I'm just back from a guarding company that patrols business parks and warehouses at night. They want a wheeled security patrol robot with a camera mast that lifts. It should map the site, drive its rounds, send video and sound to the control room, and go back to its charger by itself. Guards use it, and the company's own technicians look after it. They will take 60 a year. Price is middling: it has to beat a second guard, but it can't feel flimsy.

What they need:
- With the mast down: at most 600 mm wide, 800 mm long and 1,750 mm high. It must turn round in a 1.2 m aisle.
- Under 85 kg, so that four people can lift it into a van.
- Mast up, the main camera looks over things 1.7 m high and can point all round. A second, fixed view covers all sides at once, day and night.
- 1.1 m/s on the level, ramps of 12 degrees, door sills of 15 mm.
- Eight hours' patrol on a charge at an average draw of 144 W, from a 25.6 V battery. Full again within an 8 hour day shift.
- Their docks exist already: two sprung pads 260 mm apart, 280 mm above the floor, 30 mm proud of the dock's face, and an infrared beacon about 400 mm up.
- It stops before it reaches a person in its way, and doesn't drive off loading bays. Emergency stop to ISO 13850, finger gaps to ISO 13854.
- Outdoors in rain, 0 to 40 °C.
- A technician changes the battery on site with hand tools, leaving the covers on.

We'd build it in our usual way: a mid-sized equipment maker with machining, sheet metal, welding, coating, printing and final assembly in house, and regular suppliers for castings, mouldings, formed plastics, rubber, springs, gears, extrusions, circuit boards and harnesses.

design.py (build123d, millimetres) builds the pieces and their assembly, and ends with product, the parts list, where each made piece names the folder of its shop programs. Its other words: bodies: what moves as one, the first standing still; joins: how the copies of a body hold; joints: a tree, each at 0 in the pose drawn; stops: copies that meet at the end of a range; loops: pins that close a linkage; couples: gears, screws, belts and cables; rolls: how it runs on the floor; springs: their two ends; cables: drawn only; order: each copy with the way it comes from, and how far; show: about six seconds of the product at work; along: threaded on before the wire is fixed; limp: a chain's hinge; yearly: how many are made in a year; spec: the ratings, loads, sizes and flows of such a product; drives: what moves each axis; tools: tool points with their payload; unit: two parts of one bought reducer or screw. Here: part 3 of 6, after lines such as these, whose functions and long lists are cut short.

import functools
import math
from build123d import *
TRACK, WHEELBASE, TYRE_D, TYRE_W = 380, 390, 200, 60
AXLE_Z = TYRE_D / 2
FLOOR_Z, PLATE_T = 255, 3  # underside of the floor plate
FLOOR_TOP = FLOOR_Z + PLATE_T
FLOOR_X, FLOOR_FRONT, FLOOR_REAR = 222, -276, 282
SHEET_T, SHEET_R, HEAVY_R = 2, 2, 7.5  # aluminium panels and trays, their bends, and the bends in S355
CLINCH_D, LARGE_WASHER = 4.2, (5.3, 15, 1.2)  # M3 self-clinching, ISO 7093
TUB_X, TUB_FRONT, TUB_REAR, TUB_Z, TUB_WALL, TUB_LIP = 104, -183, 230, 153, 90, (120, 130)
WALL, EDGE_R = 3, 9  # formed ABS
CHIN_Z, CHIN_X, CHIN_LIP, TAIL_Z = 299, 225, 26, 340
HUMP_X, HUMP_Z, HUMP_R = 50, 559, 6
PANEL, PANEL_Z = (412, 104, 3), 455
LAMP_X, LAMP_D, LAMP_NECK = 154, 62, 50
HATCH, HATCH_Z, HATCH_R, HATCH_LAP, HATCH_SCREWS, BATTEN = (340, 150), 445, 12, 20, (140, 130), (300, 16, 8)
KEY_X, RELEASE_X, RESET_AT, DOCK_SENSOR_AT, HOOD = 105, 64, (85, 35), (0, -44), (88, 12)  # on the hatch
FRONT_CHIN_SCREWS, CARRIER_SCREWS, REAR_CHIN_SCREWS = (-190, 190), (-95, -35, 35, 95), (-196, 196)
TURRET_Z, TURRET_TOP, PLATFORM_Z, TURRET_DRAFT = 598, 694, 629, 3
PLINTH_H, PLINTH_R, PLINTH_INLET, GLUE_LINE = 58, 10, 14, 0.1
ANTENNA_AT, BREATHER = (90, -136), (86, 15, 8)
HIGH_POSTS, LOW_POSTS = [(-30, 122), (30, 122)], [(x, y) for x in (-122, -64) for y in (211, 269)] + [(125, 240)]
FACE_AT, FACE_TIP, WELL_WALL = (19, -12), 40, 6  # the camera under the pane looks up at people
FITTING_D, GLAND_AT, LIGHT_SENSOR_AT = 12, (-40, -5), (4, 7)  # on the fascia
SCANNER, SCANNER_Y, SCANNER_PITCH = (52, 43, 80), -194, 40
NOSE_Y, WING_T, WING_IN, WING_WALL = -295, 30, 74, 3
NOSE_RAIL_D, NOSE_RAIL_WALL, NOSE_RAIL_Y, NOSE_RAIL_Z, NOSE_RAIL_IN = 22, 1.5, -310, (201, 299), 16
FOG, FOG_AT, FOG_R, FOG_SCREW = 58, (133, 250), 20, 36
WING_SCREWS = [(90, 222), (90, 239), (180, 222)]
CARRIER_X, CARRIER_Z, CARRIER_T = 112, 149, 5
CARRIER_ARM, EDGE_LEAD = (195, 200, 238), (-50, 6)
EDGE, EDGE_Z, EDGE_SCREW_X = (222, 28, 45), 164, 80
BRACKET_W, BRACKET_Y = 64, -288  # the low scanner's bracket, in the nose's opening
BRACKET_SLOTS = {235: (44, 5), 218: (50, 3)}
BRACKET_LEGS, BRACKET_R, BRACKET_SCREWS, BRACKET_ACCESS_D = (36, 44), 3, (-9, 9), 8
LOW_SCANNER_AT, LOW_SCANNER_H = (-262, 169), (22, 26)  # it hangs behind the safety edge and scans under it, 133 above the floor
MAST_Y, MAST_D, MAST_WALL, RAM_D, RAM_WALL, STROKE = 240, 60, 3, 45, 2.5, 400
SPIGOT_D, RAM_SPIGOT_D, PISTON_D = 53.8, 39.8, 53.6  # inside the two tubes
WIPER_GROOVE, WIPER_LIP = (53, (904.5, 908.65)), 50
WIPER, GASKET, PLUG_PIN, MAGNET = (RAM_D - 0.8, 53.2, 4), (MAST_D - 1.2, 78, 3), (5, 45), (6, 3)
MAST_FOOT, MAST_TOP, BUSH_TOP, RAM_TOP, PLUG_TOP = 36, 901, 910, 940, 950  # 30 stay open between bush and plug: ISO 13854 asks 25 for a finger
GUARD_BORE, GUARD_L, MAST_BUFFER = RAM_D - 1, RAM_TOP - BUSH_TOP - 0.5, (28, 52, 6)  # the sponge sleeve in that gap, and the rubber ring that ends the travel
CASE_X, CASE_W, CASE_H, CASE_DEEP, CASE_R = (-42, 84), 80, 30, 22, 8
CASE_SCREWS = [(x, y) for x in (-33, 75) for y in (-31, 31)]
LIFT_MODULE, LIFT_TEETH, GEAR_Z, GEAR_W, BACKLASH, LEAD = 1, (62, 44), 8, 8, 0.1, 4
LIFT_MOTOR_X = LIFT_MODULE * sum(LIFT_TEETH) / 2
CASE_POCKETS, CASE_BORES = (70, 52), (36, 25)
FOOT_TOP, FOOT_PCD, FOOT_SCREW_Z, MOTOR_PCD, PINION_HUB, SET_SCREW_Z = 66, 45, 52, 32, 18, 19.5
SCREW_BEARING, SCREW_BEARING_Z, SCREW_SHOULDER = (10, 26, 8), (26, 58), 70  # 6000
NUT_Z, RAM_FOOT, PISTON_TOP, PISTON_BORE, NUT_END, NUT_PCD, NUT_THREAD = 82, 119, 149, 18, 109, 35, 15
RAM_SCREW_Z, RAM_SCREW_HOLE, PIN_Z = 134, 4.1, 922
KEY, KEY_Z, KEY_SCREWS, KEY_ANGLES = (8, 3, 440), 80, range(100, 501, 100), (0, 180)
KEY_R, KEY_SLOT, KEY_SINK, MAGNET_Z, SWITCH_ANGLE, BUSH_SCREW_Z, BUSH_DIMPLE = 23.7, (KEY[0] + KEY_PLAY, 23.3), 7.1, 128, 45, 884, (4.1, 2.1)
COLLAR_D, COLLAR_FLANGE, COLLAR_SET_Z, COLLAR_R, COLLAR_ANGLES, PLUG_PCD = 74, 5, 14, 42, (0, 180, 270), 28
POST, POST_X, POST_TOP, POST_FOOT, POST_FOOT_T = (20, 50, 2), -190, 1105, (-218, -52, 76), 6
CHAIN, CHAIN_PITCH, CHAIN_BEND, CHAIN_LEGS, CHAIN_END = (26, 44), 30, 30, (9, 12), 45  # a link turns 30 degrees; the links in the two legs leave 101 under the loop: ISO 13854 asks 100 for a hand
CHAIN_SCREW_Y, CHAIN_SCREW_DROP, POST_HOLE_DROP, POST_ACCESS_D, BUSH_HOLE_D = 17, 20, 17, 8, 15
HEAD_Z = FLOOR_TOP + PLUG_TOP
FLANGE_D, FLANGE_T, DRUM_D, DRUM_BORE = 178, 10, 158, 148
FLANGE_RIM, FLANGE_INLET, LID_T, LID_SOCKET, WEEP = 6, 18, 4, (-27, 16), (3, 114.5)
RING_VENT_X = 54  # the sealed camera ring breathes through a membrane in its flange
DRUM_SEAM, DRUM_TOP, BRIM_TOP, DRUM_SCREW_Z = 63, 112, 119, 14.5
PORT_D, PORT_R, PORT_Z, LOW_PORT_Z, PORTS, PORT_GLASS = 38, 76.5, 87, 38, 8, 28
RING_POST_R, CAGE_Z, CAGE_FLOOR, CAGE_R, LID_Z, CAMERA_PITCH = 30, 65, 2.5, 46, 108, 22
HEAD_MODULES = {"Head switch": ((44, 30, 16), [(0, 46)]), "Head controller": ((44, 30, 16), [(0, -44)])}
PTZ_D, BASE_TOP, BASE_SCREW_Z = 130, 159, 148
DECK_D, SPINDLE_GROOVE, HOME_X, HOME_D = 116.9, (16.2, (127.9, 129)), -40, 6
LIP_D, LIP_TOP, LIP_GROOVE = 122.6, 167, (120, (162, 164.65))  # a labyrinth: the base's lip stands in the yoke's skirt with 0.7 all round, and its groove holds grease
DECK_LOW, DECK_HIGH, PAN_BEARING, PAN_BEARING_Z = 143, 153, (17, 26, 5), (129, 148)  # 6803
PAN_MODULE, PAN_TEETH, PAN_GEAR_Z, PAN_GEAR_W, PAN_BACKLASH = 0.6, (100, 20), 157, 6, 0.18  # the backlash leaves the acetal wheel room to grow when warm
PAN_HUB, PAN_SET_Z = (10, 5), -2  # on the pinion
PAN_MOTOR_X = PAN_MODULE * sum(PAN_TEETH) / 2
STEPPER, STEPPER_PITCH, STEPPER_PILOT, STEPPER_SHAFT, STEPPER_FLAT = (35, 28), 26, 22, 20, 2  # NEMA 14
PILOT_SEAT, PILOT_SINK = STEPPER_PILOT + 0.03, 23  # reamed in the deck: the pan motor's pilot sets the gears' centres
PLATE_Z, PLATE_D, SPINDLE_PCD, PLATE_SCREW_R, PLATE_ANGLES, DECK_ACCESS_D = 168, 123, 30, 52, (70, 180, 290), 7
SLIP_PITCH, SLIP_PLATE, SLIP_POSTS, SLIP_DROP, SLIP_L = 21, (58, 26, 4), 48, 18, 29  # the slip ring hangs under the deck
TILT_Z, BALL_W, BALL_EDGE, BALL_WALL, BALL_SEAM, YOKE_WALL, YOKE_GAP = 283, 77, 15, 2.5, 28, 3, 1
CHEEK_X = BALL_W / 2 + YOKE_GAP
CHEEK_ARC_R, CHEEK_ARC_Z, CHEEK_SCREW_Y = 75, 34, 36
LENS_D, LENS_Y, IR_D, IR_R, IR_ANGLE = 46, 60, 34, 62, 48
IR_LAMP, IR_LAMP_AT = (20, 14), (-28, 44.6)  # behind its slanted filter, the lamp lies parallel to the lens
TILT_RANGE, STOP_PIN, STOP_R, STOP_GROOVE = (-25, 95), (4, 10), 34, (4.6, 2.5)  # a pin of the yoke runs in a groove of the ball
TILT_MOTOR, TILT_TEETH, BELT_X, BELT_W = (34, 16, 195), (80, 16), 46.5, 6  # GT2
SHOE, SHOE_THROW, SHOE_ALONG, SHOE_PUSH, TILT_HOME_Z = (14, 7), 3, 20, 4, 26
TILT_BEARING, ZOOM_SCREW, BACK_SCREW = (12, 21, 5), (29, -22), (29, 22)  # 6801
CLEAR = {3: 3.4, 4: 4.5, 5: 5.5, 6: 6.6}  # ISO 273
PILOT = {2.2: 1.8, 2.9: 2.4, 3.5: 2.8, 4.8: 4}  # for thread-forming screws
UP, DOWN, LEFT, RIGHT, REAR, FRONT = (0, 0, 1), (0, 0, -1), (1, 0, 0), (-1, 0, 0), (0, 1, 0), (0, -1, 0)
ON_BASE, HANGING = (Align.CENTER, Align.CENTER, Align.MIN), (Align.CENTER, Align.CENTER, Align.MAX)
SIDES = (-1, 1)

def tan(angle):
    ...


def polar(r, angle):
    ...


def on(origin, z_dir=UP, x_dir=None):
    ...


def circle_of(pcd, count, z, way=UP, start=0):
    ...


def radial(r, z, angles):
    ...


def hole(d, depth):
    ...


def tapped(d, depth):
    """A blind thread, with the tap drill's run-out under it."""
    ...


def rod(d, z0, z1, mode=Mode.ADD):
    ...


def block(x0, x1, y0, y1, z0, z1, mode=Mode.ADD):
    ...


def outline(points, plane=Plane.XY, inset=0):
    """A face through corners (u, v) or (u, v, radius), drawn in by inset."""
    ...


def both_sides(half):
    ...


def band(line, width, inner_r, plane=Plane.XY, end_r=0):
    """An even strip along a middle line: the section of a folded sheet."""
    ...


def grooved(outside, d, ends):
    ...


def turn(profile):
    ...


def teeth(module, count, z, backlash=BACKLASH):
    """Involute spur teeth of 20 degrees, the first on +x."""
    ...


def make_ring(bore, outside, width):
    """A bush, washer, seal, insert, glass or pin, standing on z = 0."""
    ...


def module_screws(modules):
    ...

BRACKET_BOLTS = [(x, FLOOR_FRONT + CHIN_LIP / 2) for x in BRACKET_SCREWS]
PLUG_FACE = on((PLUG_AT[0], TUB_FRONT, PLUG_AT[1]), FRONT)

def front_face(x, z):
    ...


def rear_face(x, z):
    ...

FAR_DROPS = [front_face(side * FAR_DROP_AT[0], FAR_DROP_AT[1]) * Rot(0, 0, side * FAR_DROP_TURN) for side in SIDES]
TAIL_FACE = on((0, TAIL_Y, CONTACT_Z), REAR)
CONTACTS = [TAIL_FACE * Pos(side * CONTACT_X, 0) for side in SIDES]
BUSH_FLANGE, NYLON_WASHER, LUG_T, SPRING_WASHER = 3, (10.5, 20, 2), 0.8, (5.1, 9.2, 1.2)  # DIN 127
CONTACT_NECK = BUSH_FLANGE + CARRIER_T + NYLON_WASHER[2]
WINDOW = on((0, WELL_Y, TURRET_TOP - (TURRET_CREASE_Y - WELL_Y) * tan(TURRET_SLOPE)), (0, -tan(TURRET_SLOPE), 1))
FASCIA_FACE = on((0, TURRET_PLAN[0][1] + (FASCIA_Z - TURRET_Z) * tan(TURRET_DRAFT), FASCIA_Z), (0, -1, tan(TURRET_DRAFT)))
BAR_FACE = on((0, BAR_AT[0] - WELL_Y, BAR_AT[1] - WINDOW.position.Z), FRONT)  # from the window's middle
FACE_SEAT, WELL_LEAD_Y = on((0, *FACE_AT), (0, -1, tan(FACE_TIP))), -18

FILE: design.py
def make_nose_carrier():
    face, top = NOSE_Y + CARRIER_T / 2, FLOOR_Z - CARRIER_T / 2
    with BuildPart() as carrier:
        extrude(band([(face, CARRIER_Z), (face, top), (FLOOR_FRONT + CHIN_LIP, top)], CARRIER_T, HEAVY_R, Plane.YZ), CARRIER_X, both=True)
        extrude(outline(both_sides([(CARRIER_ARM[0], z, 6) for z in CARRIER_ARM[1:]]), Plane.XZ.offset(-NOSE_Y)), CARRIER_T, dir=REAR)  # an arm behind each wing
        block(-WING_IN, WING_IN, NOSE_Y, FLOOR_FRONT, NOSE_RAIL_Z[0], FLOOR_Z, Mode.SUBTRACT)  # the opening between the rails
        with Locations(*[(x, y, FLOOR_Z) for x, y in BRACKET_BOLTS]):
            hole(CLEAR[5], CARRIER_T)
        with Locations(*[(x, FLOOR_FRONT + CHIN_LIP / 2, FLOOR_Z) for x in CARRIER_SCREWS]):
            hole(5, CARRIER_T)
        with Locations(on((EDGE_LEAD[0], NOSE_Y, EDGE_Z), FRONT)):
            hole(EDGE_LEAD[1], CARRIER_T)
        with Locations(*[on((side * x, NOSE_Y, z), FRONT) for side in SIDES for x, z in WING_SCREWS + [(EDGE_SCREW_X, EDGE_Z)]]):
            hole(CLEAR[4], CARRIER_T)
    return carrier.part


def make_scanner_bracket():
    """Hangs under the nose carrier; the low scanner's screws are turned through the two wide holes."""
    web, top, low = BRACKET_Y + PLATE_T / 2, FLOOR_Z - CARRIER_T, LOW_SCANNER_AT[1]
    line = [(BRACKET_Y + BRACKET_LEGS[0], top - PLATE_T / 2), (web, top - PLATE_T / 2), (web, low + PLATE_T / 2), (BRACKET_Y + BRACKET_LEGS[1], low + PLATE_T / 2)]
    with BuildPart() as bracket:
        extrude(band(line, PLATE_T, BRACKET_R, Plane.YZ), BRACKET_W / 2, both=True)
        with Locations(*[(x, y, top) for x, y in BRACKET_BOLTS]):
            hole(5, PLATE_T)
        for d, z in ((BRACKET_ACCESS_D, top), (CLEAR[4], low + PLATE_T)):
            with Locations((0, LOW_SCANNER_AT[0], z)), GridLocations(SCANNER_PITCH, 0, 2, 1):
                hole(d, PLATE_T)
        with BuildSketch(Plane.XZ.offset(-BRACKET_Y)):
            for z, size in BRACKET_SLOTS.items():
                with Locations((0, z)):
                    SlotOverall(*size)
        extrude(amount=-PLATE_T, mode=Mode.SUBTRACT)
    return bracket.part


def make_edge_rail():
    with BuildPart() as rail:
        Box(EDGE[0] + 4, EDGE[1], 8, align=ON_BASE)
        with GridLocations(2 * EDGE_SCREW_X, 0, 2, 1):
            rod(4, 0, 7, Mode.SUBTRACT)
    return rail.part


def make_edge_rubber():
    with BuildPart() as rubber:
        extrude(outline(both_sides([(EDGE[1] / 2, 8), (EDGE[1] / 2 - 1, EDGE[2], 8)]), Plane.YZ), EDGE[0] / 2, both=True)
    return rubber.part


# ================================================================ lift
FOOT_BORE = SCREW_BEARING[1] - 0.01  # M7
LIFT_FOOT = [(FOOT_BORE, 26, 0.4), (35.95, 26, 0.5), (35.95, CASE_H), (MAST_D, CASE_H, 0.3), (MAST_D, MAST_FOOT, 0.3), (SPIGOT_D, MAST_FOOT), (SPIGOT_D, FOOT_TOP, 1),
             (FOOT_BORE, FOOT_TOP, 0.4), (FOOT_BORE, 58), (23, 58), (23, 34), (FOOT_BORE, 34)]
LIFT_WHEEL = [(10.02, GEAR_Z, 0.3), (LIFT_MODULE * (LIFT_TEETH[0] + 2), GEAR_Z), (LIFT_MODULE * (LIFT_TEETH[0] + 2), GEAR_Z + GEAR_W), (22, GEAR_Z + GEAR_W), (22, 25), (15, 25), (15, 26),
              (10.02, 26, 0.3)]
LIFT_PINION = [(8.02, GEAR_Z, 0.3), (LIFT_MODULE * (LIFT_TEETH[1] + 2), GEAR_Z), (LIFT_MODULE * (LIFT_TEETH[1] + 2), GEAR_Z + GEAR_W), (PINION_HUB, GEAR_Z + GEAR_W), (PINION_HUB, 24, 0.5),
               (8.02, 24, 0.3)]
PISTON = [(26.1, NUT_Z, 0.5), (PISTON_D, NUT_Z, 1), (PISTON_D, RAM_FOOT, 1), (RAM_SPIGOT_D, RAM_FOOT), (RAM_SPIGOT_D, PISTON_TOP, 1), (PISTON_BORE, PISTON_TOP, 0.5),
          (PISTON_BORE, NUT_END), (26.1, NUT_END)]
SCREW_SPACER = [(10.1, 34, 0.3), (14, 34, 0.3), (14, 58, 0.3), (10.1, 58, 0.3)]
SCREW_COLLAR = [(10.03, FOOT_TOP, 0.2), (15, FOOT_TOP, 0.2), (15, SCREW_SHOULDER, 0.2), (10.03, SCREW_SHOULDER, 0.2)]  # gives the thread's end a whole shoulder
STEADY = [(CLEAR[6], 0), (39.2, 0, 1), (39.2, 8, 1), (CLEAR[6], 8)]
TOP_BUSH = [(RAM_D + 0.3, MAST_TOP - 40, 1), (SPIGOT_D, MAST_TOP - 40, 1), (SPIGOT_D, MAST_TOP), (MAST_D, MAST_TOP), (MAST_D, BUSH_TOP, 0.5), (WIPER_LIP, BUSH_TOP, 0.3),
            *grooved(WIPER_LIP, *WIPER_GROOVE)[:0:-1], (RAM_D + 0.3, WIPER_GROOVE[1][0])]
MAST_PLUG = [(12, RAM_TOP - 32), (RAM_SPIGOT_D, RAM_TOP - 32, 1), (RAM_SPIGOT_D, RAM_TOP), (MAST_D, RAM_TOP, 0.5), (MAST_D, PLUG_TOP, 0.5), (12, PLUG_TOP)]
COLLAR = [(MAST_D + 0.3, 0, 1), (96, 0, 0.5), (96, COLLAR_FLANGE, 0.5), (COLLAR_D, COLLAR_FLANGE), (COLLAR_D, 22, 1), (MAST_D + 0.3, 22, 1)]
FOOT_ANGLES, RAM_ANGLES, BUSH_ANGLES, COLLAR_SET_ANGLES = (30, 150, 270), (90, 270), (30, 150), (45, 135)
KEYWAY = (3, 6.4)  # DIN 6885 for a 10 mm shaft
KEY_SEATS = [at for z in KEY_SCREWS for at in radial(MAST_D / 2, z, KEY_ANGLES)]


def case_plan():
    return outline([(x, side * CASE_W / 2, CASE_R) for x, side in zip(CASE_X + CASE_X[::-1], (-1, -1, 1, 1))])


def make_gear_case():
    with BuildPart() as case:
        extrude(case_plan(), CASE_H, dir=UP)
        for x, pocket, bore in zip((0, LIFT_MOTOR_X), CASE_POCKETS, CASE_BORES):
            with Locations((x, 0)):
                rod(pocket, 0, CASE_DEEP, Mode.SUBTRACT)
                rod(bore + 0.05, 0, CASE_H, Mode.SUBTRACT)
        with Locations(*circle_of(FOOT_PCD, 4, CASE_H, UP, 45), *[Pos(LIFT_MOTOR_X, 0) * at for at in circle_of(MOTOR_PCD, 4, CASE_H, UP, 45)]):
            hole(CLEAR[4], CASE_H - CASE_DEEP)
        with Locations(*[on((x, y, 0), DOWN) for x, y in CASE_SCREWS]):
            tapped(6, 14)
        with Locations(on((CASE_X[1], 0, SET_SCREW_Z), LEFT)):
            hole(CLEAR[4], 8)  # to the pinion's set screw
    return case.part


def make_lift_foot():
    with BuildPart() as foot:
        turn(LIFT_FOOT)
        with Locations(*circle_of(FOOT_PCD, 4, CASE_H, DOWN, 45)):
            tapped(4, 9)
        with Locations(*radial(SPIGOT_D / 2, FOOT_SCREW_Z, FOOT_ANGLES)):
            tapped(4, 9)
    return foot.part


def make_screw_spacer():
    with BuildPart() as spacer:
        turn(SCREW_SPACER)
    return spacer.part


def make_screw_collar():
    with BuildPart() as collar:
        turn(SCREW_COLLAR)
    return collar.part


def make_lift_wheel():
    with BuildPart() as wheel:
        turn(LIFT_WHEEL)
        extrude(teeth(LIFT_MODULE, LIFT_TEETH[0], 0), CASE_H, dir=UP, mode=Mode.INTERSECT)
        block(0, KEYWAY[1], -KEYWAY[0] / 2, KEYWAY[0] / 2, 0, CASE_H, Mode.SUBTRACT)
    return wheel.part


def make_lift_pinion():
    with BuildPart() as pinion:
        turn(LIFT_PINION)
        extrude(teeth(LIFT_MODULE, LIFT_TEETH[1], 0), CASE_H, dir=UP, mode=Mode.INTERSECT)
        with Locations(*radial(PINION_HUB / 2, SET_SCREW_Z, [-180 / LIFT_TEETH[1]])):
            hole(4, 6)
    return pinion.part


def make_lift_motor():
    with BuildPart() as motor:
        turn([(8.2, 2.5), (25, 2.5), (25, 0), (42, 0, 0.5), (42, -41.5), (41, -42), (41.8, -42.5), (41.8, -108.5), (36, -108.5), (36, -126, 2), (0, -126), (0, -6.2), (8.2, -6.2)])
        with Locations(*circle_of(MOTOR_PCD, 4, 0, UP, 45)):
            hole(4, 8)
    return motor.part


def make_lift_motor_shaft():
    with BuildPart() as shaft:
        rod(8, -6, 22)
        block(3, 4, -4, 4, 6, 22, Mode.SUBTRACT)
    return shaft.part


def make_lead_screw():
    """Tr 16 x 4 to ISO 2904, bought with machined ends; its journal lies within the thread's core of 11.5."""
    with BuildPart() as screw:
        turn([(0, 1.5), (8, 1.5, 0.8), (8, GEAR_Z + 0.5), (10, GEAR_Z + 0.5, 0.3), (10, SCREW_SHOULDER), (16, SCREW_SHOULDER), (16, PISTON_TOP + STROKE, 0.5), (0, PISTON_TOP + STROKE)])
        block(3.2, 5, -1.5, 1.5, 11, 23, Mode.SUBTRACT)
        rod(6, PISTON_TOP + STROKE - 14, PISTON_TOP + STROKE, Mode.SUBTRACT)
    return screw.part


def make_parallel_key():
    with BuildPart() as key:
        block(3.2, 6.2, -1.5, 1.5, 11, 23)
    return key.part


def make_lead_nut():
    with BuildPart() as nut:
        turn([(16.1, NUT_Z - 10), (44, NUT_Z - 10, 0.5), (44, NUT_Z), (26, NUT_Z), (26, NUT_Z + 26, 0.5), (16.1, NUT_Z + 26)])
        with Locations(*circle_of(NUT_PCD, 3, NUT_Z - 10, DOWN, 90)):
            hole(CLEAR[4], 10)
            hole(7.5, 4)
    return nut.part


def make_piston():
    """Screwed to the lead nut and to the inner tube, so that the self-locking screw holds the mast both ways."""
    with BuildPart() as piston:
        turn(PISTON)
        for side in SIDES:
            block(side * KEY_SLOT[1], side * MAST_D / 2, -KEY_SLOT[0] / 2, KEY_SLOT[0] / 2, NUT_Z, RAM_FOOT, Mode.SUBTRACT)  # for a guide key
        with Locations(*circle_of(NUT_PCD, 3, NUT_Z, DOWN, 90)):
            tapped(4, NUT_THREAD)
        with Locations(*radial(RAM_SPIGOT_D / 2, RAM_SCREW_Z, RAM_ANGLES)):
            hole(4, (RAM_SPIGOT_D - PISTON_BORE) / 2 + 1)
    return piston.part


def make_mast_buffer():
    return make_ring(*MAST_BUFFER)


def make_screw_steady():
    with BuildPart() as steady:
        turn(STEADY)
    return steady.part


def make_inner_tube():
    with BuildPart() as tube:
        rod(RAM_D, RAM_FOOT, RAM_TOP)
        rod(RAM_D - 2 * RAM_WALL, RAM_FOOT, RAM_TOP, Mode.SUBTRACT)
        with Locations(*radial(RAM_D / 2, RAM_SCREW_Z, RAM_ANGLES)):
            hole(RAM_SCREW_HOLE, 4)
        with Locations(*radial(RAM_D / 2, PIN_Z, RAM_ANGLES)):
            hole(PLUG_PIN[0], 4)
        with Locations(*radial(RAM_D / 2, MAGNET_Z, [SWITCH_ANGLE])):
            hole(MAGNET[0] + 0.1, 1)  # seat of the magnet that works the end switch
    return tube.part


def make_mast_tube():
    with BuildPart() as tube:
        rod(MAST_D, MAST_FOOT, MAST_TOP)
        rod(MAST_D - 2 * MAST_WALL, MAST_FOOT, MAST_TOP, Mode.SUBTRACT)
        with Locations(*radial(MAST_D / 2, FOOT_SCREW_Z, FOOT_ANGLES)):
            hole(CLEAR[4], 4)
        with Locations(*radial(MAST_D / 2, BUSH_SCREW_Z, BUSH_ANGLES)):
            hole(4, 4)
        with Locations(*KEY_SEATS):
            hole(CLEAR[3], 4)
            Cone(CLEAR[3] / 2, KEY_SINK / 2, (KEY_SINK - CLEAR[3]) / 2, align=HANGING, mode=Mode.SUBTRACT)
    return tube.part


def make_guide_key():
    with BuildPart() as key:
        Box(*KEY, align=ON_BASE)
        with Locations(*[on((0, KEY[1] / 2, z - KEY_Z), REAR) for z in KEY_SCREWS]):
            hole(3, KEY[1])
    return key.part


def make_top_bush():
    with BuildPart() as bush:
        turn(TOP_BUSH)
        with Locations(*radial(SPIGOT_D / 2, BUSH_SCREW_Z, BUSH_ANGLES)):
            hole(*BUSH_DIMPLE)
    return bush.part


def make_mast_plug():
    with BuildPart() as plug:
        turn(MAST_PLUG)
        with Locations(*circle_of(PLUG_PCD, 4, PLUG_TOP, UP, 45)):
            tapped(5, 12)
        with Locations(*radial(20, PIN_Z, RAM_ANGLES[:1])):
            hole(PLUG_PIN[0], 40)
    return plug.part


def make_mast_collar():
    with BuildPart() as collar:
        turn(COLLAR)
        with Locations(*[(*polar(COLLAR_R, a), COLLAR_FLANGE) for a in COLLAR_ANGLES]):
            hole(CLEAR[4], COLLAR_FLANGE)
        with Locations(*radial(COLLAR_D / 2, COLLAR_SET_Z, COLLAR_SET_ANGLES)):
            hole(5, 8)
    return collar.part


def make_mast_gasket():
    return make_ring(*GASKET)


def make_end_switch():
    with BuildPart() as switch:
        block(-4, 4, -10, 10, 0, 6)
    return switch.part


# ================================================================ drag chain
POST_Z, CHAIN_X = PLATFORM_Z + POST_FOOT_T, POST_X + (POST[0] + CHAIN[0]) / 2 + 1
POST_L = POST_TOP - POST_Z
POST_OUTLET, POST_SCREWS = on((POST[0] / 2, 0, POST_L - POST_HOLE_DROP), LEFT), [on((POST[0] / 2, side * CHAIN_SCREW_Y, POST_L - CHAIN_SCREW_DROP), LEFT) for side in SIDES]
POST_ACCESS = [at * Pos(0, 0, -POST[0]) * Rot(180, 0, 0) for at in POST_SCREWS]  # for their heads
CHAIN_WAYS = [-90] * CHAIN_LEGS[0] + list(range(CHAIN_BEND - 90, 90, CHAIN_BEND)) + [90] * CHAIN_LEGS[1]  # each link's heading, from the post down and up to the head
CHAIN_PINS = [(CHAIN_X + sum(polar(CHAIN_PITCH, a)[0] for a in CHAIN_WAYS[:k]), POST_TOP - CHAIN_END + sum(polar(CHAIN_PITCH, a)[1] for a in CHAIN_WAYS[:k]))
              for k in range(len(CHAIN_WAYS) + 1)]
CHAIN_HEAD_X, HEAD_END = CHAIN_PINS[-1][0], HEAD_Z - CHAIN_PINS[-1][1]


def make_post_foot():
    with BuildPart() as foot:
        with BuildSketch():
            add(outline([(x, side * POST_FOOT[2] / 2, 6) for x, side in zip(POST_FOOT[:2] + POST_FOOT[1::-1], (-1, -1, 1, 1))]))
            with Locations((POST_X, 0)):
                Circle(BUSH_HOLE_D / 2, mode=Mode.SUBTRACT)
            with Locations(*[(x, y - MAST_Y) for x, y in LOW_POSTS[:4]]):
                Circle(CLEAR[6] / 2, mode=Mode.SUBTRACT)
        extrude(amount=POST_FOOT_T)
    return foot.part


def make_chain_post():
    with BuildPart() as post:
        with BuildSketch():
            RectangleRounded(*POST[:2], 2 * POST[2])
            RectangleRounded(POST[0] - 2 * POST[2], POST[1] - 2 * POST[2], POST[2], mode=Mode.SUBTRACT)
        extrude(amount=POST_L)
        with Locations(POST_OUTLET):
            hole(BUSH_HOLE_D, POST[2])
        with Locations(*POST_SCREWS):
            hole(CLEAR[4], POST[2])
        with Locations(*POST_ACCESS):
            hole(POST_ACCESS_D, POST[2])
    return post.part


def make_lead_bush(wall):
    with BuildPart() as bush:
        turn([(13, -1.5), (18, -1.5, 0.5), (18, 0), (BUSH_HOLE_D + 0.3, 0), (BUSH_HOLE_D + 0.3, wall + 1, 0.4), (13, wall + 1)])
    return bush.part


def make_post_plug():
    with BuildPart() as plug:
        with BuildSketch():
            RectangleRounded(*POST[:2], 2 * POST[2])
        extrude(amount=2)
        with BuildSketch():
            RectangleRounded(POST[0] - 2 * POST[2] + 0.08, POST[1] - 2 * POST[2] + 0.08, POST[2])  # ribbed as sold
        extrude(amount=-5)
    return plug.part


def chain_sides(length, eye, pin):
    """The two side plates from x = 0 to length, y toward the inside of the bend: an eye laps over the link before, a pin sits in the next."""
    r, outer = CHAIN[0] / 2, CHAIN[1] / 2
    relief = r * tan(CHAIN_BEND / 2 + 2)
    with BuildPart() as sides:
        with BuildSketch(Plane.XY.offset(outer - 6)):
            add(outline([(0.5 * eye, -r), (length - 0.5 * pin, -r), (length, 0), (length - relief * pin, r), (relief * eye, r), (0, 0)]))
            with Locations(*[(x, 0) for x, lapped in ((0, eye), (length, pin)) if lapped]):
                Circle(r)
        extrude(amount=6, dir=UP)
        if eye:
            rod(2 * r + 0.6, 0, outer - 2.9, Mode.SUBTRACT)
            rod(8.2, 0, outer, Mode.SUBTRACT)
        if pin:
            with Locations((length, 0)):
                rod(2 * r + 0.6, outer - 3.1, outer, Mode.SUBTRACT)
                rod(8, outer - 4, outer - 0.5)
        mirror(about=Plane.XY)
    return sides.part


def make_chain_link():
    with BuildPart() as link:
        add(chain_sides(CHAIN_PITCH, True, True))
        with Locations((CHAIN_PITCH / 2, 0)), GridLocations(0, CHAIN[0] - 3, 1, 2):
            Box(10, 3, CHAIN[1] - 10)  # crossbars
    return link.part


def make_fixed_chain_end():
    r, outer = CHAIN[0] / 2, CHAIN[1] / 2
    with BuildPart() as end:
        add(chain_sides(CHAIN_END, False, True))
        block(0, CHAIN_END - r - 3, -r - 1, r, -outer, outer)
        block(3, CHAIN_END, -r - 1, r - 3, -10, 10, Mode.SUBTRACT)
        with Locations(*[on((CHAIN_SCREW_DROP, -r - 1, side * CHAIN_SCREW_Y), FRONT) for side in SIDES]):
            hole(4, 14)
    return end.part


def make_moving_chain_end():
    r, outer = CHAIN[0] / 2, CHAIN[1] / 2
    with BuildPart() as end:
        add(chain_sides(HEAD_END, True, False))
        block(r + 3, HEAD_END, -r, r, -outer, outer)
        block(0, HEAD_END, 3 - r, r - 3, -10, 10, Mode.SUBTRACT)
        with Locations(*[on((HEAD_END, 0, side * CHAIN_SCREW_Y), LEFT) for side in SIDES]):
            hole(4, 14)
    return end.part


# ================================================================ camera ring
FLANGE = [(0, 0), (FLANGE_D, 0, 3), (FLANGE_D, FLANGE_T, 1), (DRUM_BORE - 0.15, FLANGE_T), (DRUM_BORE - 0.15, 18, 0.6), (DRUM_BORE - 2 * FLANGE_RIM, 18),
          (DRUM_BORE - 2 * FLANGE_RIM, FLANGE_T), (0, FLANGE_T)]
LOWER_DRUM = [(DRUM_BORE, FLANGE_T, 0.4), (DRUM_D, FLANGE_T, 0.4), (DRUM_D, DRUM_SEAM, 0.4), (153, DRUM_SEAM, 0.3), (153, DRUM_SEAM - 3.5), (DRUM_BORE, DRUM_SEAM - 3.5)]
UPPER_DRUM = [(DRUM_BORE, DRUM_SEAM - 3), (152.85, DRUM_SEAM - 3, 0.3), (152.85, DRUM_SEAM), (DRUM_D, DRUM_SEAM, 0.4), (DRUM_D, DRUM_TOP, 0.3), (DRUM_BORE, DRUM_TOP, 0.4)]

PAN_BASE = [(0, LID_Z), (DRUM_BORE - 0.15, LID_Z, 0.6), (DRUM_BORE - 0.15, DRUM_TOP), (DRUM_D, DRUM_TOP, 0.3), (DRUM_D, BRIM_TOP, 3), (PTZ_D, BRIM_TOP), (PTZ_D, BASE_TOP, 0.6),
            (LIP_D, BASE_TOP), *grooved(LIP_D, *LIP_GROOVE), (LIP_D, LIP_TOP, 0.3), (DECK_D + 0.1, LIP_TOP, 0.5), (DECK_D + 0.1, DECK_LOW), (DECK_D - 2, DECK_LOW),
            (DECK_D - 2, LID_Z + LID_T), (0, LID_Z + LID_T)]
PORT_RING = [(PORT_GLASS - 5, -6), (PORT_D - 0.1, -6, 0.5), (PORT_D - 0.1, 0, 0.4), (PORT_GLASS + 0.2, 0), (PORT_GLASS + 0.2, -2.5), (PORT_GLASS - 5, -2.5)]
PORT_ANGLES, DIAGONALS = [270 + k * 360 / PORTS for k in range(PORTS)], (45, 135, 225, 315)
CAMERA_SCREWS = [(side * CAMERA_PITCH / 2, side * CAMERA_PITCH / 2) for side in SIDES]


def make_head_flange():
    with BuildPart() as flange:
        turn(FLANGE)
        with Locations(*circle_of(PLUG_PCD, 4, FLANGE_T, UP, 45)):
            hole(CLEAR[5], FLANGE_T)
        with Locations((CHAIN_HEAD_X, 0, FLANGE_T)):
            hole(PLINTH_INLET, FLANGE_T)
            with GridLocations(0, 2 * CHAIN_SCREW_Y, 1, 2):
                hole(CLEAR[4], FLANGE_T)
        with Locations(on((CHAIN_HEAD_X, 0, 0), DOWN)):
            hole(FLANGE_INLET, FLANGE_T - WALL)  # leaves a wall for the same grommet as the plinth's
        with Locations((RING_VENT_X, 0, FLANGE_T)):
            hole(BREATHER[2], FLANGE_T)
        with Locations(*circle_of(2 * RING_POST_R, 4, FLANGE_T, UP, 45)):
            hole(4, FLANGE_T)
        with Locations(*[(x, y, FLANGE_T) for x, y in module_screws(HEAD_MODULES)]):
            tapped(3, 6.5)
        with Locations(*radial(DRUM_BORE / 2, DRUM_SCREW_Z, DIAGONALS)):
            hole(3, 6.5)
    return flange.part


def make_lower_drum():
    with BuildPart() as drum:
        turn(LOWER_DRUM)
        with Locations(*radial(DRUM_D / 2, LOW_PORT_Z, PORT_ANGLES[:1])):
            hole(PORT_D, 12)
        with Locations(*radial(DRUM_D / 2, DRUM_SCREW_Z, DIAGONALS)):
            hole(CLEAR[3], 6)
    return drum.part


def make_upper_drum():
    with BuildPart() as drum:
        turn(UPPER_DRUM)
        with Locations(*radial(DRUM_D / 2, PORT_Z, PORT_ANGLES)):
            hole(PORT_D, 12)
    return drum.part


def make_port_ring():
    with BuildPart() as ring:
        turn(PORT_RING)
    return ring.part


def make_microphone():
    with BuildPart() as microphone:
        turn([(0, -9), (PORT_GLASS - 6, -9), (PORT_GLASS - 6, -2.5), (PORT_GLASS, -2.5), (PORT_GLASS, -0.5), (0, -0.5)])
        with Locations((0, 0, -0.5)), Locations((0, 0), *PolarLocations(7, 6).locations):
            hole(2.5, 1)
    return microphone.part


def make_camera_cage():
    """Holds four cameras and four infrared lamps behind the ports"""
    with BuildPart() as cage:
        with BuildSketch(Plane.XY.offset(CAGE_Z)):
            RegularPolygon(CAGE_R, PORTS, major_radius=False, rotation=180 / PORTS)
        extrude(amount=LID_Z - CAGE_Z - 2)
        with BuildSketch(Plane.XY.offset(CAGE_Z + CAGE_FLOOR)):
            RegularPolygon(CAGE_R - 5, PORTS, major_radius=False, rotation=180 / PORTS)
        extrude(amount=LID_Z - CAGE_Z, mode=Mode.SUBTRACT)
        rod(44, CAGE_Z, CAGE_Z + CAGE_FLOOR, Mode.SUBTRACT)
        with Locations(*circle_of(2 * RING_POST_R, 4, CAGE_Z + CAGE_FLOOR, UP, 45)):
            hole(CLEAR[4], CAGE_FLOOR)
        with Locations(*radial(CAGE_R, PORT_Z, PORT_ANGLES)):
            hole(20, 5)
            with Locations(*CAMERA_SCREWS):
                hole(PILOT[2.2], 5)
    return cage.part


@functools.cache
def make_board_camera(barrel, length):
    """A board with a lens, or with an infrared LED under its reflector."""
    with BuildPart() as camera:
        Box(30, 30, 1.6, align=ON_BASE)
        turn([(0, 1.6), (barrel, 1.6), (barrel, length, 1), (barrel - 5, length), (0, length - 2)])
        with Locations(*CAMERA_SCREWS):
            rod(2.4, 0, 1.6, Mode.SUBTRACT)
    return camera.part


# ================================================================ pan-tilt camera
DECK_BORE = PAN_BEARING[1] - 0.01  # M7
PAN_DECK = [(DECK_BORE, PAN_BEARING_Z[0], 0.4), (34, PAN_BEARING_Z[0], 0.5), (34, DECK_LOW), (DECK_D, DECK_LOW, 0.6), (DECK_D, DECK_HIGH, 0.4), (DECK_BORE, DECK_HIGH, 0.4),
            (DECK_BORE, PAN_BEARING_Z[1]), (23, PAN_BEARING_Z[1]), (23, PAN_BEARING_Z[0] + 5), (DECK_BORE, PAN_BEARING_Z[0] + 5)]
SPINDLE = [(13, 125.5), (17, 125.5, 0.4), *grooved(PAN_BEARING[0], *SPINDLE_GROOVE), (17, DECK_HIGH), (19.5, DECK_HIGH), (19.5, PAN_GEAR_Z), (22.05, PAN_GEAR_Z, 0.4),
           (22.05, PAN_GEAR_Z + PAN_GEAR_W), (38, PAN_GEAR_Z + PAN_GEAR_W), (38, PLATE_Z, 0.4), (13, PLATE_Z, 2.5)]  # knurled under the wheel
PAN_TIPS = [PAN_MODULE * (count + 2) for count in PAN_TEETH]
PAN_SPACER = [(d, z, 0.2) for d, z in ((17.1, PAN_BEARING_Z[0] + PAN_BEARING[2]), (20, PAN_BEARING_Z[0] + PAN_BEARING[2]), (20, PAN_BEARING_Z[1]), (17.1, PAN_BEARING_Z[1]))]
PAN_WHEEL = [(22, 0, 0.3), (PAN_TIPS[0], 0), (PAN_TIPS[0], PAN_GEAR_W), (22, PAN_GEAR_W, 0.3)]
PAN_PINION = [(5.02, -PAN_HUB[1], 0.3), (PAN_HUB[0], -PAN_HUB[1], 0.3), (PAN_HUB[0], 0), (PAN_TIPS[1], 0), (PAN_TIPS[1], PAN_GEAR_W), (5.02, PAN_GEAR_W, 0.3)]
TRUNNION = [(6.5, 28), (11, 28, 0.5), (11, CHEEK_X - 1), (12, CHEEK_X - 1, 0.3), (12, BELT_X + BELT_W + 1, 0.4), (6.5, BELT_X + BELT_W + 1, 0.5)]  # knurled at both ends
GT2_R = [count / math.pi - 0.25 for count in TILT_TEETH]  # over the teeth of a 2 mm pitch
BELT_T, BELT_SPAN = 1.1, math.hypot(TILT_MOTOR[1], TILT_Z - TILT_MOTOR[2])
BELT_PLANE = on((BELT_X, 0, 0), LEFT, (0, TILT_MOTOR[1], TILT_MOTOR[2] - TILT_Z))
SHOE_AT = Rot(0, 0, -math.degrees(math.acos((GT2_R[0] - GT2_R[1]) / BELT_SPAN))) * Pos(GT2_R[0] + BELT_T + SHOE[0] / 2 - SHOE_PUSH, SHOE_ALONG, -0.5) * Rot(0, 0, -70)
SHOE_PIVOT = BELT_PLANE * SHOE_AT * Pos(SHOE_THROW, 0)
BELT_SHOE = [(0, 0), (SHOE[0], 0, 0.4), (*SHOE, 0.4), (0, SHOE[1])]
TILT_SEAT = TILT_BEARING[1] + 0.03  # reamed in line through both cheeks, with room for the adhesive
STOP_ANGLE, STOP_SWING = sum(TILT_RANGE) / 2, (TILT_RANGE[1] - TILT_RANGE[0]) / 2
STOP_PLANE = Plane((-BALL_W / 2, 0, 0), x_dir=FRONT, z_dir=RIGHT)
STOP_SEAT = STOP_PLANE.location * Pos(*polar(STOP_R, STOP_ANGLE), STOP_PIN[1] - STOP_GROOVE[1] + 0.5)
WEEP_AT, DECK_ACCESS = radial(DRUM_D / 2, WEEP[1], [90]), [(*polar(PLATE_SCREW_R, a), DECK_HIGH) for a in PLATE_ANGLES]
PAN_MOTOR_SEAT = on((PAN_MOTOR_X, 0, DECK_LOW), DOWN)


def make_pan_base():
    with BuildPart() as base:
        turn(PAN_BASE)
        with Locations(*circle_of(2 * RING_POST_R, 4, LID_Z + LID_T, UP, 45)):
            hole(CLEAR[4], LID_T)
        with Locations((LID_SOCKET[0], 0, LID_Z + LID_T)):
            hole(LID_SOCKET[1] + 0.25, LID_T)
        with Locations(*WEEP_AT):
            hole(WEEP[0], (DRUM_D - DECK_D) / 2 + 2)  # drains the cup to the rear
        with Locations(*radial(PTZ_D / 2, BASE_SCREW_Z, DIAGONALS)):
            hole(CLEAR[3], (PTZ_D - DECK_D) / 2 + 1)
    return base.part


def make_pan_deck():
    with BuildPart() as deck:
        turn(PAN_DECK)
        with Locations(PAN_MOTOR_SEAT):
            hole(PILOT_SEAT, DECK_HIGH - DECK_LOW)
            Cone(PILOT_SEAT / 2, PILOT_SINK / 2, (PILOT_SINK - PILOT_SEAT) / 2, align=HANGING, mode=Mode.SUBTRACT)
            with GridLocations(STEPPER_PITCH, STEPPER_PITCH, 2, 2):
                hole(CLEAR[3], DECK_HIGH - DECK_LOW)
        with Locations((HOME_X, 0, DECK_HIGH)):
            hole(HOME_D + 0.1, DECK_HIGH - DECK_LOW)  # home sensor
        with Locations(*DECK_ACCESS):
            hole(DECK_ACCESS_D, DECK_HIGH - DECK_LOW)  # to the yoke's screws
        with Locations(*circle_of(SLIP_POSTS, 2, DECK_HIGH, UP, 90)):
            hole(3, DECK_HIGH - DECK_LOW)
        with Locations(*radial(DECK_D / 2, BASE_SCREW_Z, DIAGONALS)):
            tapped(3, 7)
    return deck.part


def make_pan_spindle():
    with BuildPart() as spindle:
        turn(SPINDLE)
        with Locations(*circle_of(SPINDLE_PCD, 3, PLATE_Z, UP, 60)):
            hole(3, PLATE_Z - PAN_GEAR_Z - PAN_GEAR_W)
    return spindle.part


def make_pan_spacer():
    with BuildPart() as spacer:
        turn(PAN_SPACER)
    return spacer.part


def pan_gear(blank, count):
    with BuildPart() as gear:
        turn(blank)
        extrude(teeth(PAN_MODULE, count, -PAN_HUB[1], PAN_BACKLASH), PAN_HUB[1] + PAN_GEAR_W, dir=UP, mode=Mode.INTERSECT)
    return gear.part


def make_pan_wheel():
    return pan_gear(PAN_WHEEL, PAN_TEETH[0])


def make_pan_pinion():
    with BuildPart() as pinion:
        add(pan_gear(PAN_PINION, PAN_TEETH[1]))
        with Locations(*radial(PAN_HUB[0] / 2, PAN_SET_Z, [-180 / PAN_TEETH[1]])):
            hole(3, 4)
    return pinion.part


def make_stepper():
    with BuildPart() as motor:
        Box(STEPPER[0], *STEPPER, align=HANGING)
        chamfer(motor.edges().filter_by(Axis.Z), 3)
        rod(STEPPER_PILOT, 0, 2)
        rod(5.2, -8.2, 2, Mode.SUBTRACT)
        with GridLocations(STEPPER_PITCH, STEPPER_PITCH, 2, 2):
            hole(3, 5)
    return motor.part


def make_stepper_shaft():
    with BuildPart() as shaft:
        rod(5, -8, STEPPER_SHAFT)
        block(STEPPER_FLAT, 3, -3, 3, 5, STEPPER_SHAFT, Mode.SUBTRACT)
    return shaft.part


def make_slip_ring_plate():
    with BuildPart() as plate:
        with BuildSketch():
            RectangleRounded(SLIP_PLATE[1], SLIP_PLATE[0], 6)
            Circle(13 / 2, mode=Mode.SUBTRACT)
            for d, pitch in ((3, SLIP_PITCH), (CLEAR[3], SLIP_POSTS)):
                with GridLocations(0, pitch, 1, 2):
                    Circle(d / 2, mode=Mode.SUBTRACT)
        extrude(amount=SLIP_PLATE[2])
    return plate.part


def make_slip_ring():
    with BuildPart() as ring:
        rod(28, -2, 0)
        rod(12.4, -7, SLIP_L - 2)
        with GridLocations(0, SLIP_PITCH, 1, 2):
            rod(CLEAR[3], -2, 0, Mode.SUBTRACT)
    return ring.part


def make_slip_ring_rotor():
    with BuildPart() as rotor:
        turn([(0, SLIP_L - 1.9), (7, SLIP_L - 1.9), (7, SLIP_L + 6, 0.5), (0, SLIP_L + 6)])
    return rotor.part


def make_pan_socket():
    """With the angled plug in it"""
    with BuildPart() as socket:
        turn([(0, -12), (LID_SOCKET[1], -12, 0.8), (LID_SOCKET[1], 0), (20, 0), (20, 2.5), (17, 2.5), (17, 14, 1.5), (0, 14)])
    return socket.part


def make_pan_plate():
    """Turns with the spindle; the tilt motor hangs on its upright tab"""
    x, y, z = TILT_MOTOR[0], TILT_MOTOR[1], TILT_MOTOR[2] - PLATE_Z
    with BuildPart() as plate:
        rod(PLATE_D, 0, SHEET_T)
        block(x - SHEET_R - 3, PLATE_D, -PLATE_D, PLATE_D, 0, SHEET_T, Mode.SUBTRACT)
        extrude(band([(x - 10, SHEET_T / 2), (x + SHEET_T / 2, SHEET_T / 2), (x + SHEET_T / 2, z + 18)], SHEET_T, SHEET_R, Plane.XZ.offset(-y)), 19, both=True)
        rod(BUSH_HOLE_D, 0, SHEET_T, Mode.SUBTRACT)
        with Locations(*circle_of(SPINDLE_PCD, 3, SHEET_T, UP, 60), *[Pos(*polar(PLATE_SCREW_R, a), SHEET_T) for a in PLATE_ANGLES]):
            hole(CLEAR[3], SHEET_T)
        with Locations(on((x + SHEET_T, y, z), LEFT)):
            hole(STEPPER_PILOT + 0.4, SHEET_T)
            with GridLocations(STEPPER_PITCH, STEPPER_PITCH, 2, 2):
                hole(CLEAR[3], SHEET_T)
    return plate.part


def dome(inset):
    """The camera's body about the tilt axis: a cylinder with a round top."""
    r, low = PTZ_D / 2 - inset, BASE_TOP + YOKE_GAP - TILT_Z
    with BuildPart() as body:
        with BuildSketch(Plane.YZ):
            with BuildLine():
                Polyline((0, r), (0, low), (r, low), (r, 0))
                CenterArc((0, 0), r, 0, 90)
            make_face()
        revolve(axis=Axis.Z)
    return body.part


def ball_section(grow, plane):
    """The ball seen from the front, grown all round."""
    with BuildSketch(plane) as section:
        Circle(PTZ_D / 2 + grow)
        Rectangle(BALL_W + 2 * grow, 2 * PTZ_D, mode=Mode.INTERSECT)
        fillet(section.vertices(), BALL_EDGE + grow)
    return section.sketch


def notch(grow):
    with BuildPart() as cutter:
        extrude(ball_section(grow, Plane.XZ), PTZ_D, both=True)
        block(-BALL_W / 2 - grow, BALL_W / 2 + grow, -PTZ_D, PTZ_D, 0, PTZ_D)
    return cutter.part


def cheek_zone(side, gap):
    with BuildPart() as zone:
        with Locations(on((side * (CHEEK_X + YOKE_WALL + gap), 0, CHEEK_ARC_Z), (side, 0, 0))):
            rod(2 * (CHEEK_ARC_R - gap), 0, PTZ_D / 2)
    return zone.part


def make_yoke():
    wall, floor = CHEEK_X + YOKE_WALL, PLATE_Z + SHEET_T - TILT_Z
    with BuildPart() as room:
        add(dome(YOKE_WALL))
        add(notch(YOKE_GAP + YOKE_WALL), mode=Mode.SUBTRACT)
    with BuildPart() as yoke:
        add(dome(0))
        add([notch(YOKE_GAP), room.part, cheek_zone(1, 0), cheek_zone(-1, 0)], mode=Mode.SUBTRACT)
        for side in SIDES:
            with Locations(on((0, 0, 0), (side, 0, 0))):
                rod(28, wall - 1, CHEEK_X + TILT_BEARING[2] + 1)
                rod(TILT_SEAT, CHEEK_X, PTZ_D, Mode.SUBTRACT)
                with GridLocations(2 * CHEEK_SCREW_Y, 0, 2, 1):
                    rod(6.5, wall - 1, wall + 3)
                    rod(PILOT[2.2], CHEEK_X, wall + 3, Mode.SUBTRACT)
        with Locations(SHOE_PIVOT):
            rod(9, wall - 1 - SHOE_PIVOT.position.X, 0)
            hole(PILOT[2.9], 8)
        with Locations(on((-wall, 0, TILT_HOME_Z), RIGHT)):
            hole(HOME_D + 0.3, YOKE_WALL)  # home sensor
        with Locations(STOP_SEAT):
            rod(9, STOP_SEAT.position.X + wall - 1, 0)
            hole(STOP_PIN[0] - 0.05, STOP_PIN[1])
        with Locations((0, 0, BASE_TOP + YOKE_GAP - TILT_Z)):
            Cone(PTZ_D / 2 - YOKE_WALL + 1, PTZ_D / 2 - YOKE_WALL - 0.5, 2.25, align=ON_BASE, mode=Mode.SUBTRACT)  # leads the base's lip in
        for angle in PLATE_ANGLES:
            with Locations(Rot(0, 0, angle)):
                block(PLATE_SCREW_R - 4, PTZ_D / 2 - 2, -4, 4, floor, floor + 12)
                with Locations((PLATE_SCREW_R, 0)):
                    rod(PILOT[2.9], floor, floor + 10, Mode.SUBTRACT)
    return yoke.part


def make_cheek():
    seat = CHEEK_X + YOKE_WALL + 3
    with BuildPart() as cheek:
        add(dome(0))
        add(dome(BALL_WALL), mode=Mode.SUBTRACT)
        with Locations(on((0, 0, 0), LEFT)), GridLocations(2 * CHEEK_SCREW_Y, 0, 2, 1):
            rod(8, seat, PTZ_D / 2)
        add(dome(0), mode=Mode.INTERSECT)
        add(cheek_zone(1, 0.3), mode=Mode.INTERSECT)
        with Locations(on((0, 0, 0), LEFT)), GridLocations(2 * CHEEK_SCREW_Y, 0, 2, 1):
            rod(2.5, seat, PTZ_D / 2, Mode.SUBTRACT)
            rod(4.8, seat + 2, PTZ_D / 2, Mode.SUBTRACT)
    return cheek.part


def ball_form(inset):
    with BuildPart() as form:
        revolve(ball_section(-inset, Plane.XY).faces()[0].split(Plane.XZ, Keep.BOTTOM), Axis.X)
    return form.part


LENS_FACE = on((0, -LENS_Y, 0), FRONT)
IR_FACE = on((0, -polar(IR_R, IR_ANGLE)[0], polar(IR_R, IR_ANGLE)[1]), (0, -1, tan(IR_ANGLE)))
IR_SEAT = on((0, *IR_LAMP_AT), FRONT)


def stop_track(width):
    """The arc that the stop pin sweeps on the ball's right side."""
    swing = STOP_SWING - math.degrees((STOP_GROOVE[0] - STOP_PIN[0]) / 2 / STOP_R)
    with BuildSketch(STOP_PLANE) as track:
        SlotArc(Edge.make_circle(STOP_R, start_angle=-swing, end_angle=swing), width)
    return track.sketch


def make_ball():
    with BuildPart() as room:
        add(ball_form(BALL_WALL))
        for face in (LENS_FACE, IR_FACE):
            split(bisect_by=Plane(face).offset(-5), keep=Keep.BOTTOM)
        with Locations(IR_SEAT):
            rod(IR_LAMP[0] + 4, -IR_LAMP[1], PTZ_D / 2, Mode.SUBTRACT)  # the lamp's sleeve
        extrude(stop_track(STOP_GROOVE[0] + 4), -BALL_WALL - STOP_GROOVE[1], mode=Mode.SUBTRACT)
    with BuildPart() as ball:
        add(ball_form(0))
        for face in (LENS_FACE, IR_FACE):
            split(bisect_by=Plane(face), keep=Keep.BOTTOM)
        add(room.part, mode=Mode.SUBTRACT)
        split(bisect_by=Plane((0, BALL_SEAM, 0), z_dir=FRONT))
        for face, d in ((LENS_FACE, LENS_D), (IR_FACE, IR_D)):
            with Locations(face):
                hole(d + 0.3, 2)
        with Locations(LENS_FACE):
            hole(LENS_D - 6, 5)
        with Locations(IR_SEAT):
            rod(IR_LAMP[0] + 0.3, -IR_LAMP[1], 0, Mode.SUBTRACT)
            rod(IR_LAMP[0] - 2, 0, PTZ_D / 2, Mode.SUBTRACT)
        extrude(stop_track(STOP_GROOVE[0]), -STOP_GROOVE[1], mode=Mode.SUBTRACT)
        for side in SIDES:
            with Locations(on((0, 0, 0), (side, 0, 0))):
                rod(20, 28, BALL_W / 2 - 1)
                rod(14.5, BALL_W / 2 - 1, CHEEK_X - 0.05)
                rod(TRUNNION[1][0] - 0.05, 28, CHEEK_X - 1, Mode.SUBTRACT)
                rod(12.2, CHEEK_X - 1, CHEEK_X, Mode.SUBTRACT)
            for (x, z), y in ((ZOOM_SCREW, BALL_SEAM - 6), (BACK_SCREW, BALL_SEAM)):
                block(side * (x - 4), side * (BALL_W / 2 - 1), y - 11, y, z - 4, z + 4)
                with Locations(on((side * x, y, z), REAR)):
                    hole(PILOT[2.9], 9)
    return ball.part


def make_ball_back():
    spots = [on((side * BACK_SCREW[0], BALL_SEAM, BACK_SCREW[1]), REAR) for side in SIDES]
    with BuildPart() as back:
        add(ball_form(0))
        add(ball_form(BALL_WALL), mode=Mode.SUBTRACT)
        with Locations(*spots):
            rod(9, 0, PTZ_D / 2)
        add(ball_form(0), mode=Mode.INTERSECT)
        split(bisect_by=Plane((0, BALL_SEAM, 0), z_dir=REAR))
        with Locations(*spots):
            rod(3.2, 0, PTZ_D, Mode.SUBTRACT)
            rod(6.2, 2.5, PTZ_D, Mode.SUBTRACT)
    return back.part


def make_zoom_block():
    with BuildPart() as zoom:
        block(-22, 22, -38, BALL_SEAM - 4, -23, 23)
        with Locations(on((0, 0, 0), FRONT)):
            rod(38, 38, 54)
        block(-33, 33, BALL_SEAM - 6, BALL_SEAM - 4, ZOOM_SCREW[1] - 4, ZOOM_SCREW[1] + 4)
        with Locations(*[on((side * ZOOM_SCREW[0], BALL_SEAM - 4, ZOOM_SCREW[1]), REAR) for side in SIDES]):
            hole(3.2, 2)
    return zoom.part


def make_ir_lamp():
    d, length = IR_LAMP
    with BuildPart() as lamp:
        turn([(0, -length), (d, -length, 0.5), (d, 0, 0.5), (d - 4, 0), (5, -6), (0, -6)])
    return lamp.part


def make_trunnion():
    with BuildPart() as trunnion:
        turn(TRUNNION)
    return trunnion.part


def make_pulley(k, bore, hub):
    """Only the one with a hub has flanges: the belt slides onto the other."""
    with BuildPart() as pulley:
        rod(2 * GT2_R[k], -0.7, BELT_W + 0.9)
        if hub:
            rod(2 * GT2_R[k] + 3, -0.7 - hub, -0.3)
            rod(2 * GT2_R[k] + 3, BELT_W + 0.3, BELT_W + 0.9)
            with Locations(*radial(6.5, -0.5 - hub / 2, [0])):
                hole(3, 5)
        rod(bore, -1 - hub, BELT_W + 1, Mode.SUBTRACT)
    return pulley.part


def make_belt_shoe():
    """An eccentric under the left cheek: turned in, it takes up 1 mm of the belt's length, and its screw clamps it"""
    with BuildPart() as shoe:
        turn(BELT_SHOE)
        with Locations((SHOE_THROW, 0, SHOE[1])):
            hole(3, SHOE[1])
    return shoe.part


def wrapped(wheels):
    """The face within a band that runs anticlockwise round (centre, radius); a negative radius presses on it from outside."""
    runs = list(zip(wheels, wheels[1:] + wheels[:1]))
    normals = [math.degrees(math.atan2((b - a).Y, (b - a).X) - math.acos((r - s) / (b - a).length)) for (a, r), (b, s) in runs]
    edges = []
    for ((a, r), (b, s)), come, go in zip(runs, normals[-1:] + normals, normals):
        lap = (go - come) % 360 - 360 * (r < 0)
        edges += [Edge.make_three_point_arc(*[a + Vector(*polar(r, come + lap * k / 2)) for k in range(3)]), Edge.make_line(a + Vector(*polar(r, go)), b + Vector(*polar(s, go)))]
    return Face(Wire(edges))


def make_belt():
    """Drawn without its teeth"""
    centres = (Vector(), Vector(SHOE_AT.position.X, SHOE_AT.position.Y), Vector(BELT_SPAN, 0))
    with BuildPart() as belt:
        for thick, mode in ((BELT_T, Mode.ADD), (0, Mode.SUBTRACT)):
            extrude(wrapped([(at, r + thick) for at, r in zip(centres, (GT2_R[0], -SHOE[0] / 2 - BELT_T, GT2_R[1]))]), BELT_W, dir=UP, mode=mode)
    return belt.part


# ================================================================ where each copy stands
CORNERS = [on((side * TRACK / 2, end * WHEELBASE / 2, AXLE_Z), (side, 0, 0), (0, side, 0)) for end in SIDES for side in SIDES]
CORNER_NAMES = ["front right", "front left", "rear right", "rear left"]
HERE, FLIP = Location(), on((0, 0, 0), DOWN)
LIFT, HEAD, NOSE, HATCH_FACE = Pos(0, MAST_Y, FLOOR_TOP), Pos(0, MAST_Y, HEAD_Z), on((0, NOSE_Y, 0), FRONT), rear_face(0, HATCH_Z)
TILT = HEAD * Pos(0, 0, TILT_Z)
TILT_SIDES = [TILT * on((0, 0, 0), (side, 0, 0)) for side in SIDES]
TILT_DRIVE = HEAD * on(TILT_MOTOR, LEFT)
LAMPS = [front_face(side * LAMP_X, PANEL_Z) for side in SIDES]
FITTINGS = [FASCIA_FACE * Pos(*at) for at in (GLAND_AT, LIGHT_SENSOR_AT)]
FOGS = [NOSE * Pos(side * FOG_AT[0], FOG_AT[1]) for side in SIDES]
WING_SPOTS = [NOSE * Pos(side * x, z) for side in SIDES for x, z in WING_SCREWS]
CAGE_FACES = [HEAD * at for at in radial(CAGE_R, PORT_Z, PORT_ANGLES)]
RING_PORTS = [HEAD * at for at in radial(PORT_R, PORT_Z, PORT_ANGLES) + radial(PORT_R, LOW_PORT_Z, PORT_ANGLES[:1])]
FRONT_CAMERA, FACE_CAMERA = Pos(WINDOW.position) * BAR_FACE, Pos(WINDOW.position) * FACE_SEAT * Pos(0, 0, -WELL_WALL - 1.6)
EDGES, BATTERY_PLUG = [NOSE * Pos(0, EDGE_Z), TAIL_FACE], Pos(0, 0, TUB_Z) * PLUG_FACE
LUGS = [at * on((0, 0, BUSH_FLANGE - CONTACT_NECK - LARGE_WASHER[2]), DOWN, (-side, 0, 0)) for side, at in zip(SIDES, CONTACTS)]
RELEASE_PLACE, DOCK_PLACE = HATCH_FACE * Pos(RELEASE_X, 0, SHEET_T), HATCH_FACE * Pos(*DOCK_SENSOR_AT, SHEET_T)
RESET_PLACE, SENSOR_HOLDERS = HATCH_FACE * Pos(*RESET_AT, SHEET_T), [at * Pos(0, 0, -WALL) for at in FAR_DROPS]
DECK_SCANNER, LOW_SCANNER = Pos(0, SCANNER_Y, HUMP_Z), on((0, *LOW_SCANNER_AT), DOWN, RIGHT)
